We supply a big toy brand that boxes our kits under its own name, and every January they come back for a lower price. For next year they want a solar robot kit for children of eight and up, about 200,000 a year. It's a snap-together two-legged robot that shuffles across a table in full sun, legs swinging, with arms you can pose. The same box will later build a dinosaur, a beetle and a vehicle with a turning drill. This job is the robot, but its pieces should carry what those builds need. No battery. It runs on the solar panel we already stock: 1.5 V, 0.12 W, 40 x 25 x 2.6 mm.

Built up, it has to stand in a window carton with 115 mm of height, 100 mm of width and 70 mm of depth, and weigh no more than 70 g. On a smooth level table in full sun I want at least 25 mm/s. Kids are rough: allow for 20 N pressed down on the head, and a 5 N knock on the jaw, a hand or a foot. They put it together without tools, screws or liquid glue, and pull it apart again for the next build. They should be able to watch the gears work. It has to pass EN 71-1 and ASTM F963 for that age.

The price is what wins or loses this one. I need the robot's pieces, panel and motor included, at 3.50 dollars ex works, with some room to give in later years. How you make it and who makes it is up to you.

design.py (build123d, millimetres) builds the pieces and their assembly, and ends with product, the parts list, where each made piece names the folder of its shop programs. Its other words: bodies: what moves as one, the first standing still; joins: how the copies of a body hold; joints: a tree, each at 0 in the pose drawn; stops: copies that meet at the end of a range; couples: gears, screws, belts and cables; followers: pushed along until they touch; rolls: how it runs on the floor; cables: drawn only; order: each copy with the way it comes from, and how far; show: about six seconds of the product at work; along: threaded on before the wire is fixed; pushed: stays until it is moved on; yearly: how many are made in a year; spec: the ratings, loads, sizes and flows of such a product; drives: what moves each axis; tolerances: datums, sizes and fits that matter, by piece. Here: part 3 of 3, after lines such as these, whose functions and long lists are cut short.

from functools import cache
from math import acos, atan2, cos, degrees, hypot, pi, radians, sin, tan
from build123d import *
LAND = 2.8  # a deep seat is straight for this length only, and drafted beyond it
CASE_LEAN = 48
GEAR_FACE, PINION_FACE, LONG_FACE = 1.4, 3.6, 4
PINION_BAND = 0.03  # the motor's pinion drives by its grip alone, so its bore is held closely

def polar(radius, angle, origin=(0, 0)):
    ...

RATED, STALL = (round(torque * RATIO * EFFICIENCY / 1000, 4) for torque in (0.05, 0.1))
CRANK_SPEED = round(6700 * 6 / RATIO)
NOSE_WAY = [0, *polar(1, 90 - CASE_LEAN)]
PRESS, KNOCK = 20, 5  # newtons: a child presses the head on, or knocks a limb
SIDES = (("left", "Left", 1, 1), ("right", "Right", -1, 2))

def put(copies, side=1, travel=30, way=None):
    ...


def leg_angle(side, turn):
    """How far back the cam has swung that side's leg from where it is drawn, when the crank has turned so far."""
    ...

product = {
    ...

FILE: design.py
    "order": [
        # Panel, leads and motor come wired as one unit. The motor takes its pinion and goes down through the head's rear window before the panel is stuck;
        # the head then lies beside the gearbox on its leads.
        {"group": "motor", "steps": [{"put": ["Motor-1", "Motor shaft-1"]}, put("Motor pinion-1")]},
        {"group": "head", "steps": [{"put": ["Head-1"]}, put(["Sponge-1", "Sponge-2"], way=[0, 0, 1]), put("Solar panel-1", way=[0, 0, 1])]},
        {"put": ["Right case-1"]}, put("@motor"),
        put(["Round shaft-1", "Round shaft-2"]),
        {"group": "short output", "steps": [{"put": ["Short shaft-1"]}, put("Output gear-2", -1)]}, put("@short output"),
        {"group": "long output", "steps": [{"put": ["Long shaft-1"]}, put("Output gear-1", -1)]}, put("@long output"),
        {"group": "crown shaft", "steps": [{"put": ["Crown shaft-1"]}, put("Idler pinion-1", way=[-v for v in NOSE_WAY]), put("Bush-1", way=NOSE_WAY)]}, put("@crown shaft"),
        put("Compound gear-3"), put("Compound gear-2"), put("Compound gear-1"), put("Crown gear-1"), put("Left case-1"),
        *[put(f"{hand} claw-1", way=[0, *polar(1, -CASE_LEAN)]) for _, hand, _, _ in SIDES],
        *[step for name, hand, side, n in SIDES for step in (
            {"group": f"{name} leg", "steps": [{"put": [f"{hand} foot-1"]}, put([f"Roller-{2 * n - 1}", f"Roller-{2 * n}"], way=[0, 0, -1], travel=12),
                                              put(f"Leg link-{n}", side)]},
            put(f"@{name} leg", side), put(f"Cam wheel-{n}", side), put(f"Foot wheel-{n}", side), put(f"{hand} face-1", side), put(f"{hand} shoulder-1", side))],
        put("@head", way=[0, 0, 1]),
        *[step for name, hand, side, n in SIDES for step in (
            put(f"{hand} jaw-1", side),
            {"group": f"{name} arm", "steps": [{"put": [f"{hand} arm-1"]}, put(f"Blade-{n}", side)]}, put(f"@{name} arm", side))],
    ],
    "show": [{"move": {"left shoulder": -60, "right shoulder": -60}, "seconds": 0.8},
             *[{"move": {"crank": -turn, **{f"{name} ankle": -leg_angle(side, -turn) for name, _, side, _ in SIDES}}, "seconds": 30 / CRANK_SPEED, "steady": True}
               for turn in range(30, 721, 30)],
             {"move": {"left shoulder": 0, "right shoulder": 0}, "seconds": 0.8}],
    "tolerances": {"Motor pinion": {"features": [{"at": [0, 0, LONG_FACE - LAND / 2], "size": [-PINION_BAND, PINION_BAND]}]}},
    "spec": {"grams": 60, "size": [None, None, 100], "volts": 1.5, "watts": 0.12,
             "loads": [{"joint": "crank", "newton_metres": STALL}, {"on": "Head-1", "newtons": PRESS, "way": [0, 0, -1]},
                       *[{"on": copy, "newtons": KNOCK, "way": way} for copy, way in (("Left jaw-1", [0, 0, -1]), ("Blade-1", [-1, 0, 0]), ("Left foot-1", [-1, 0, 0]))]]},
}
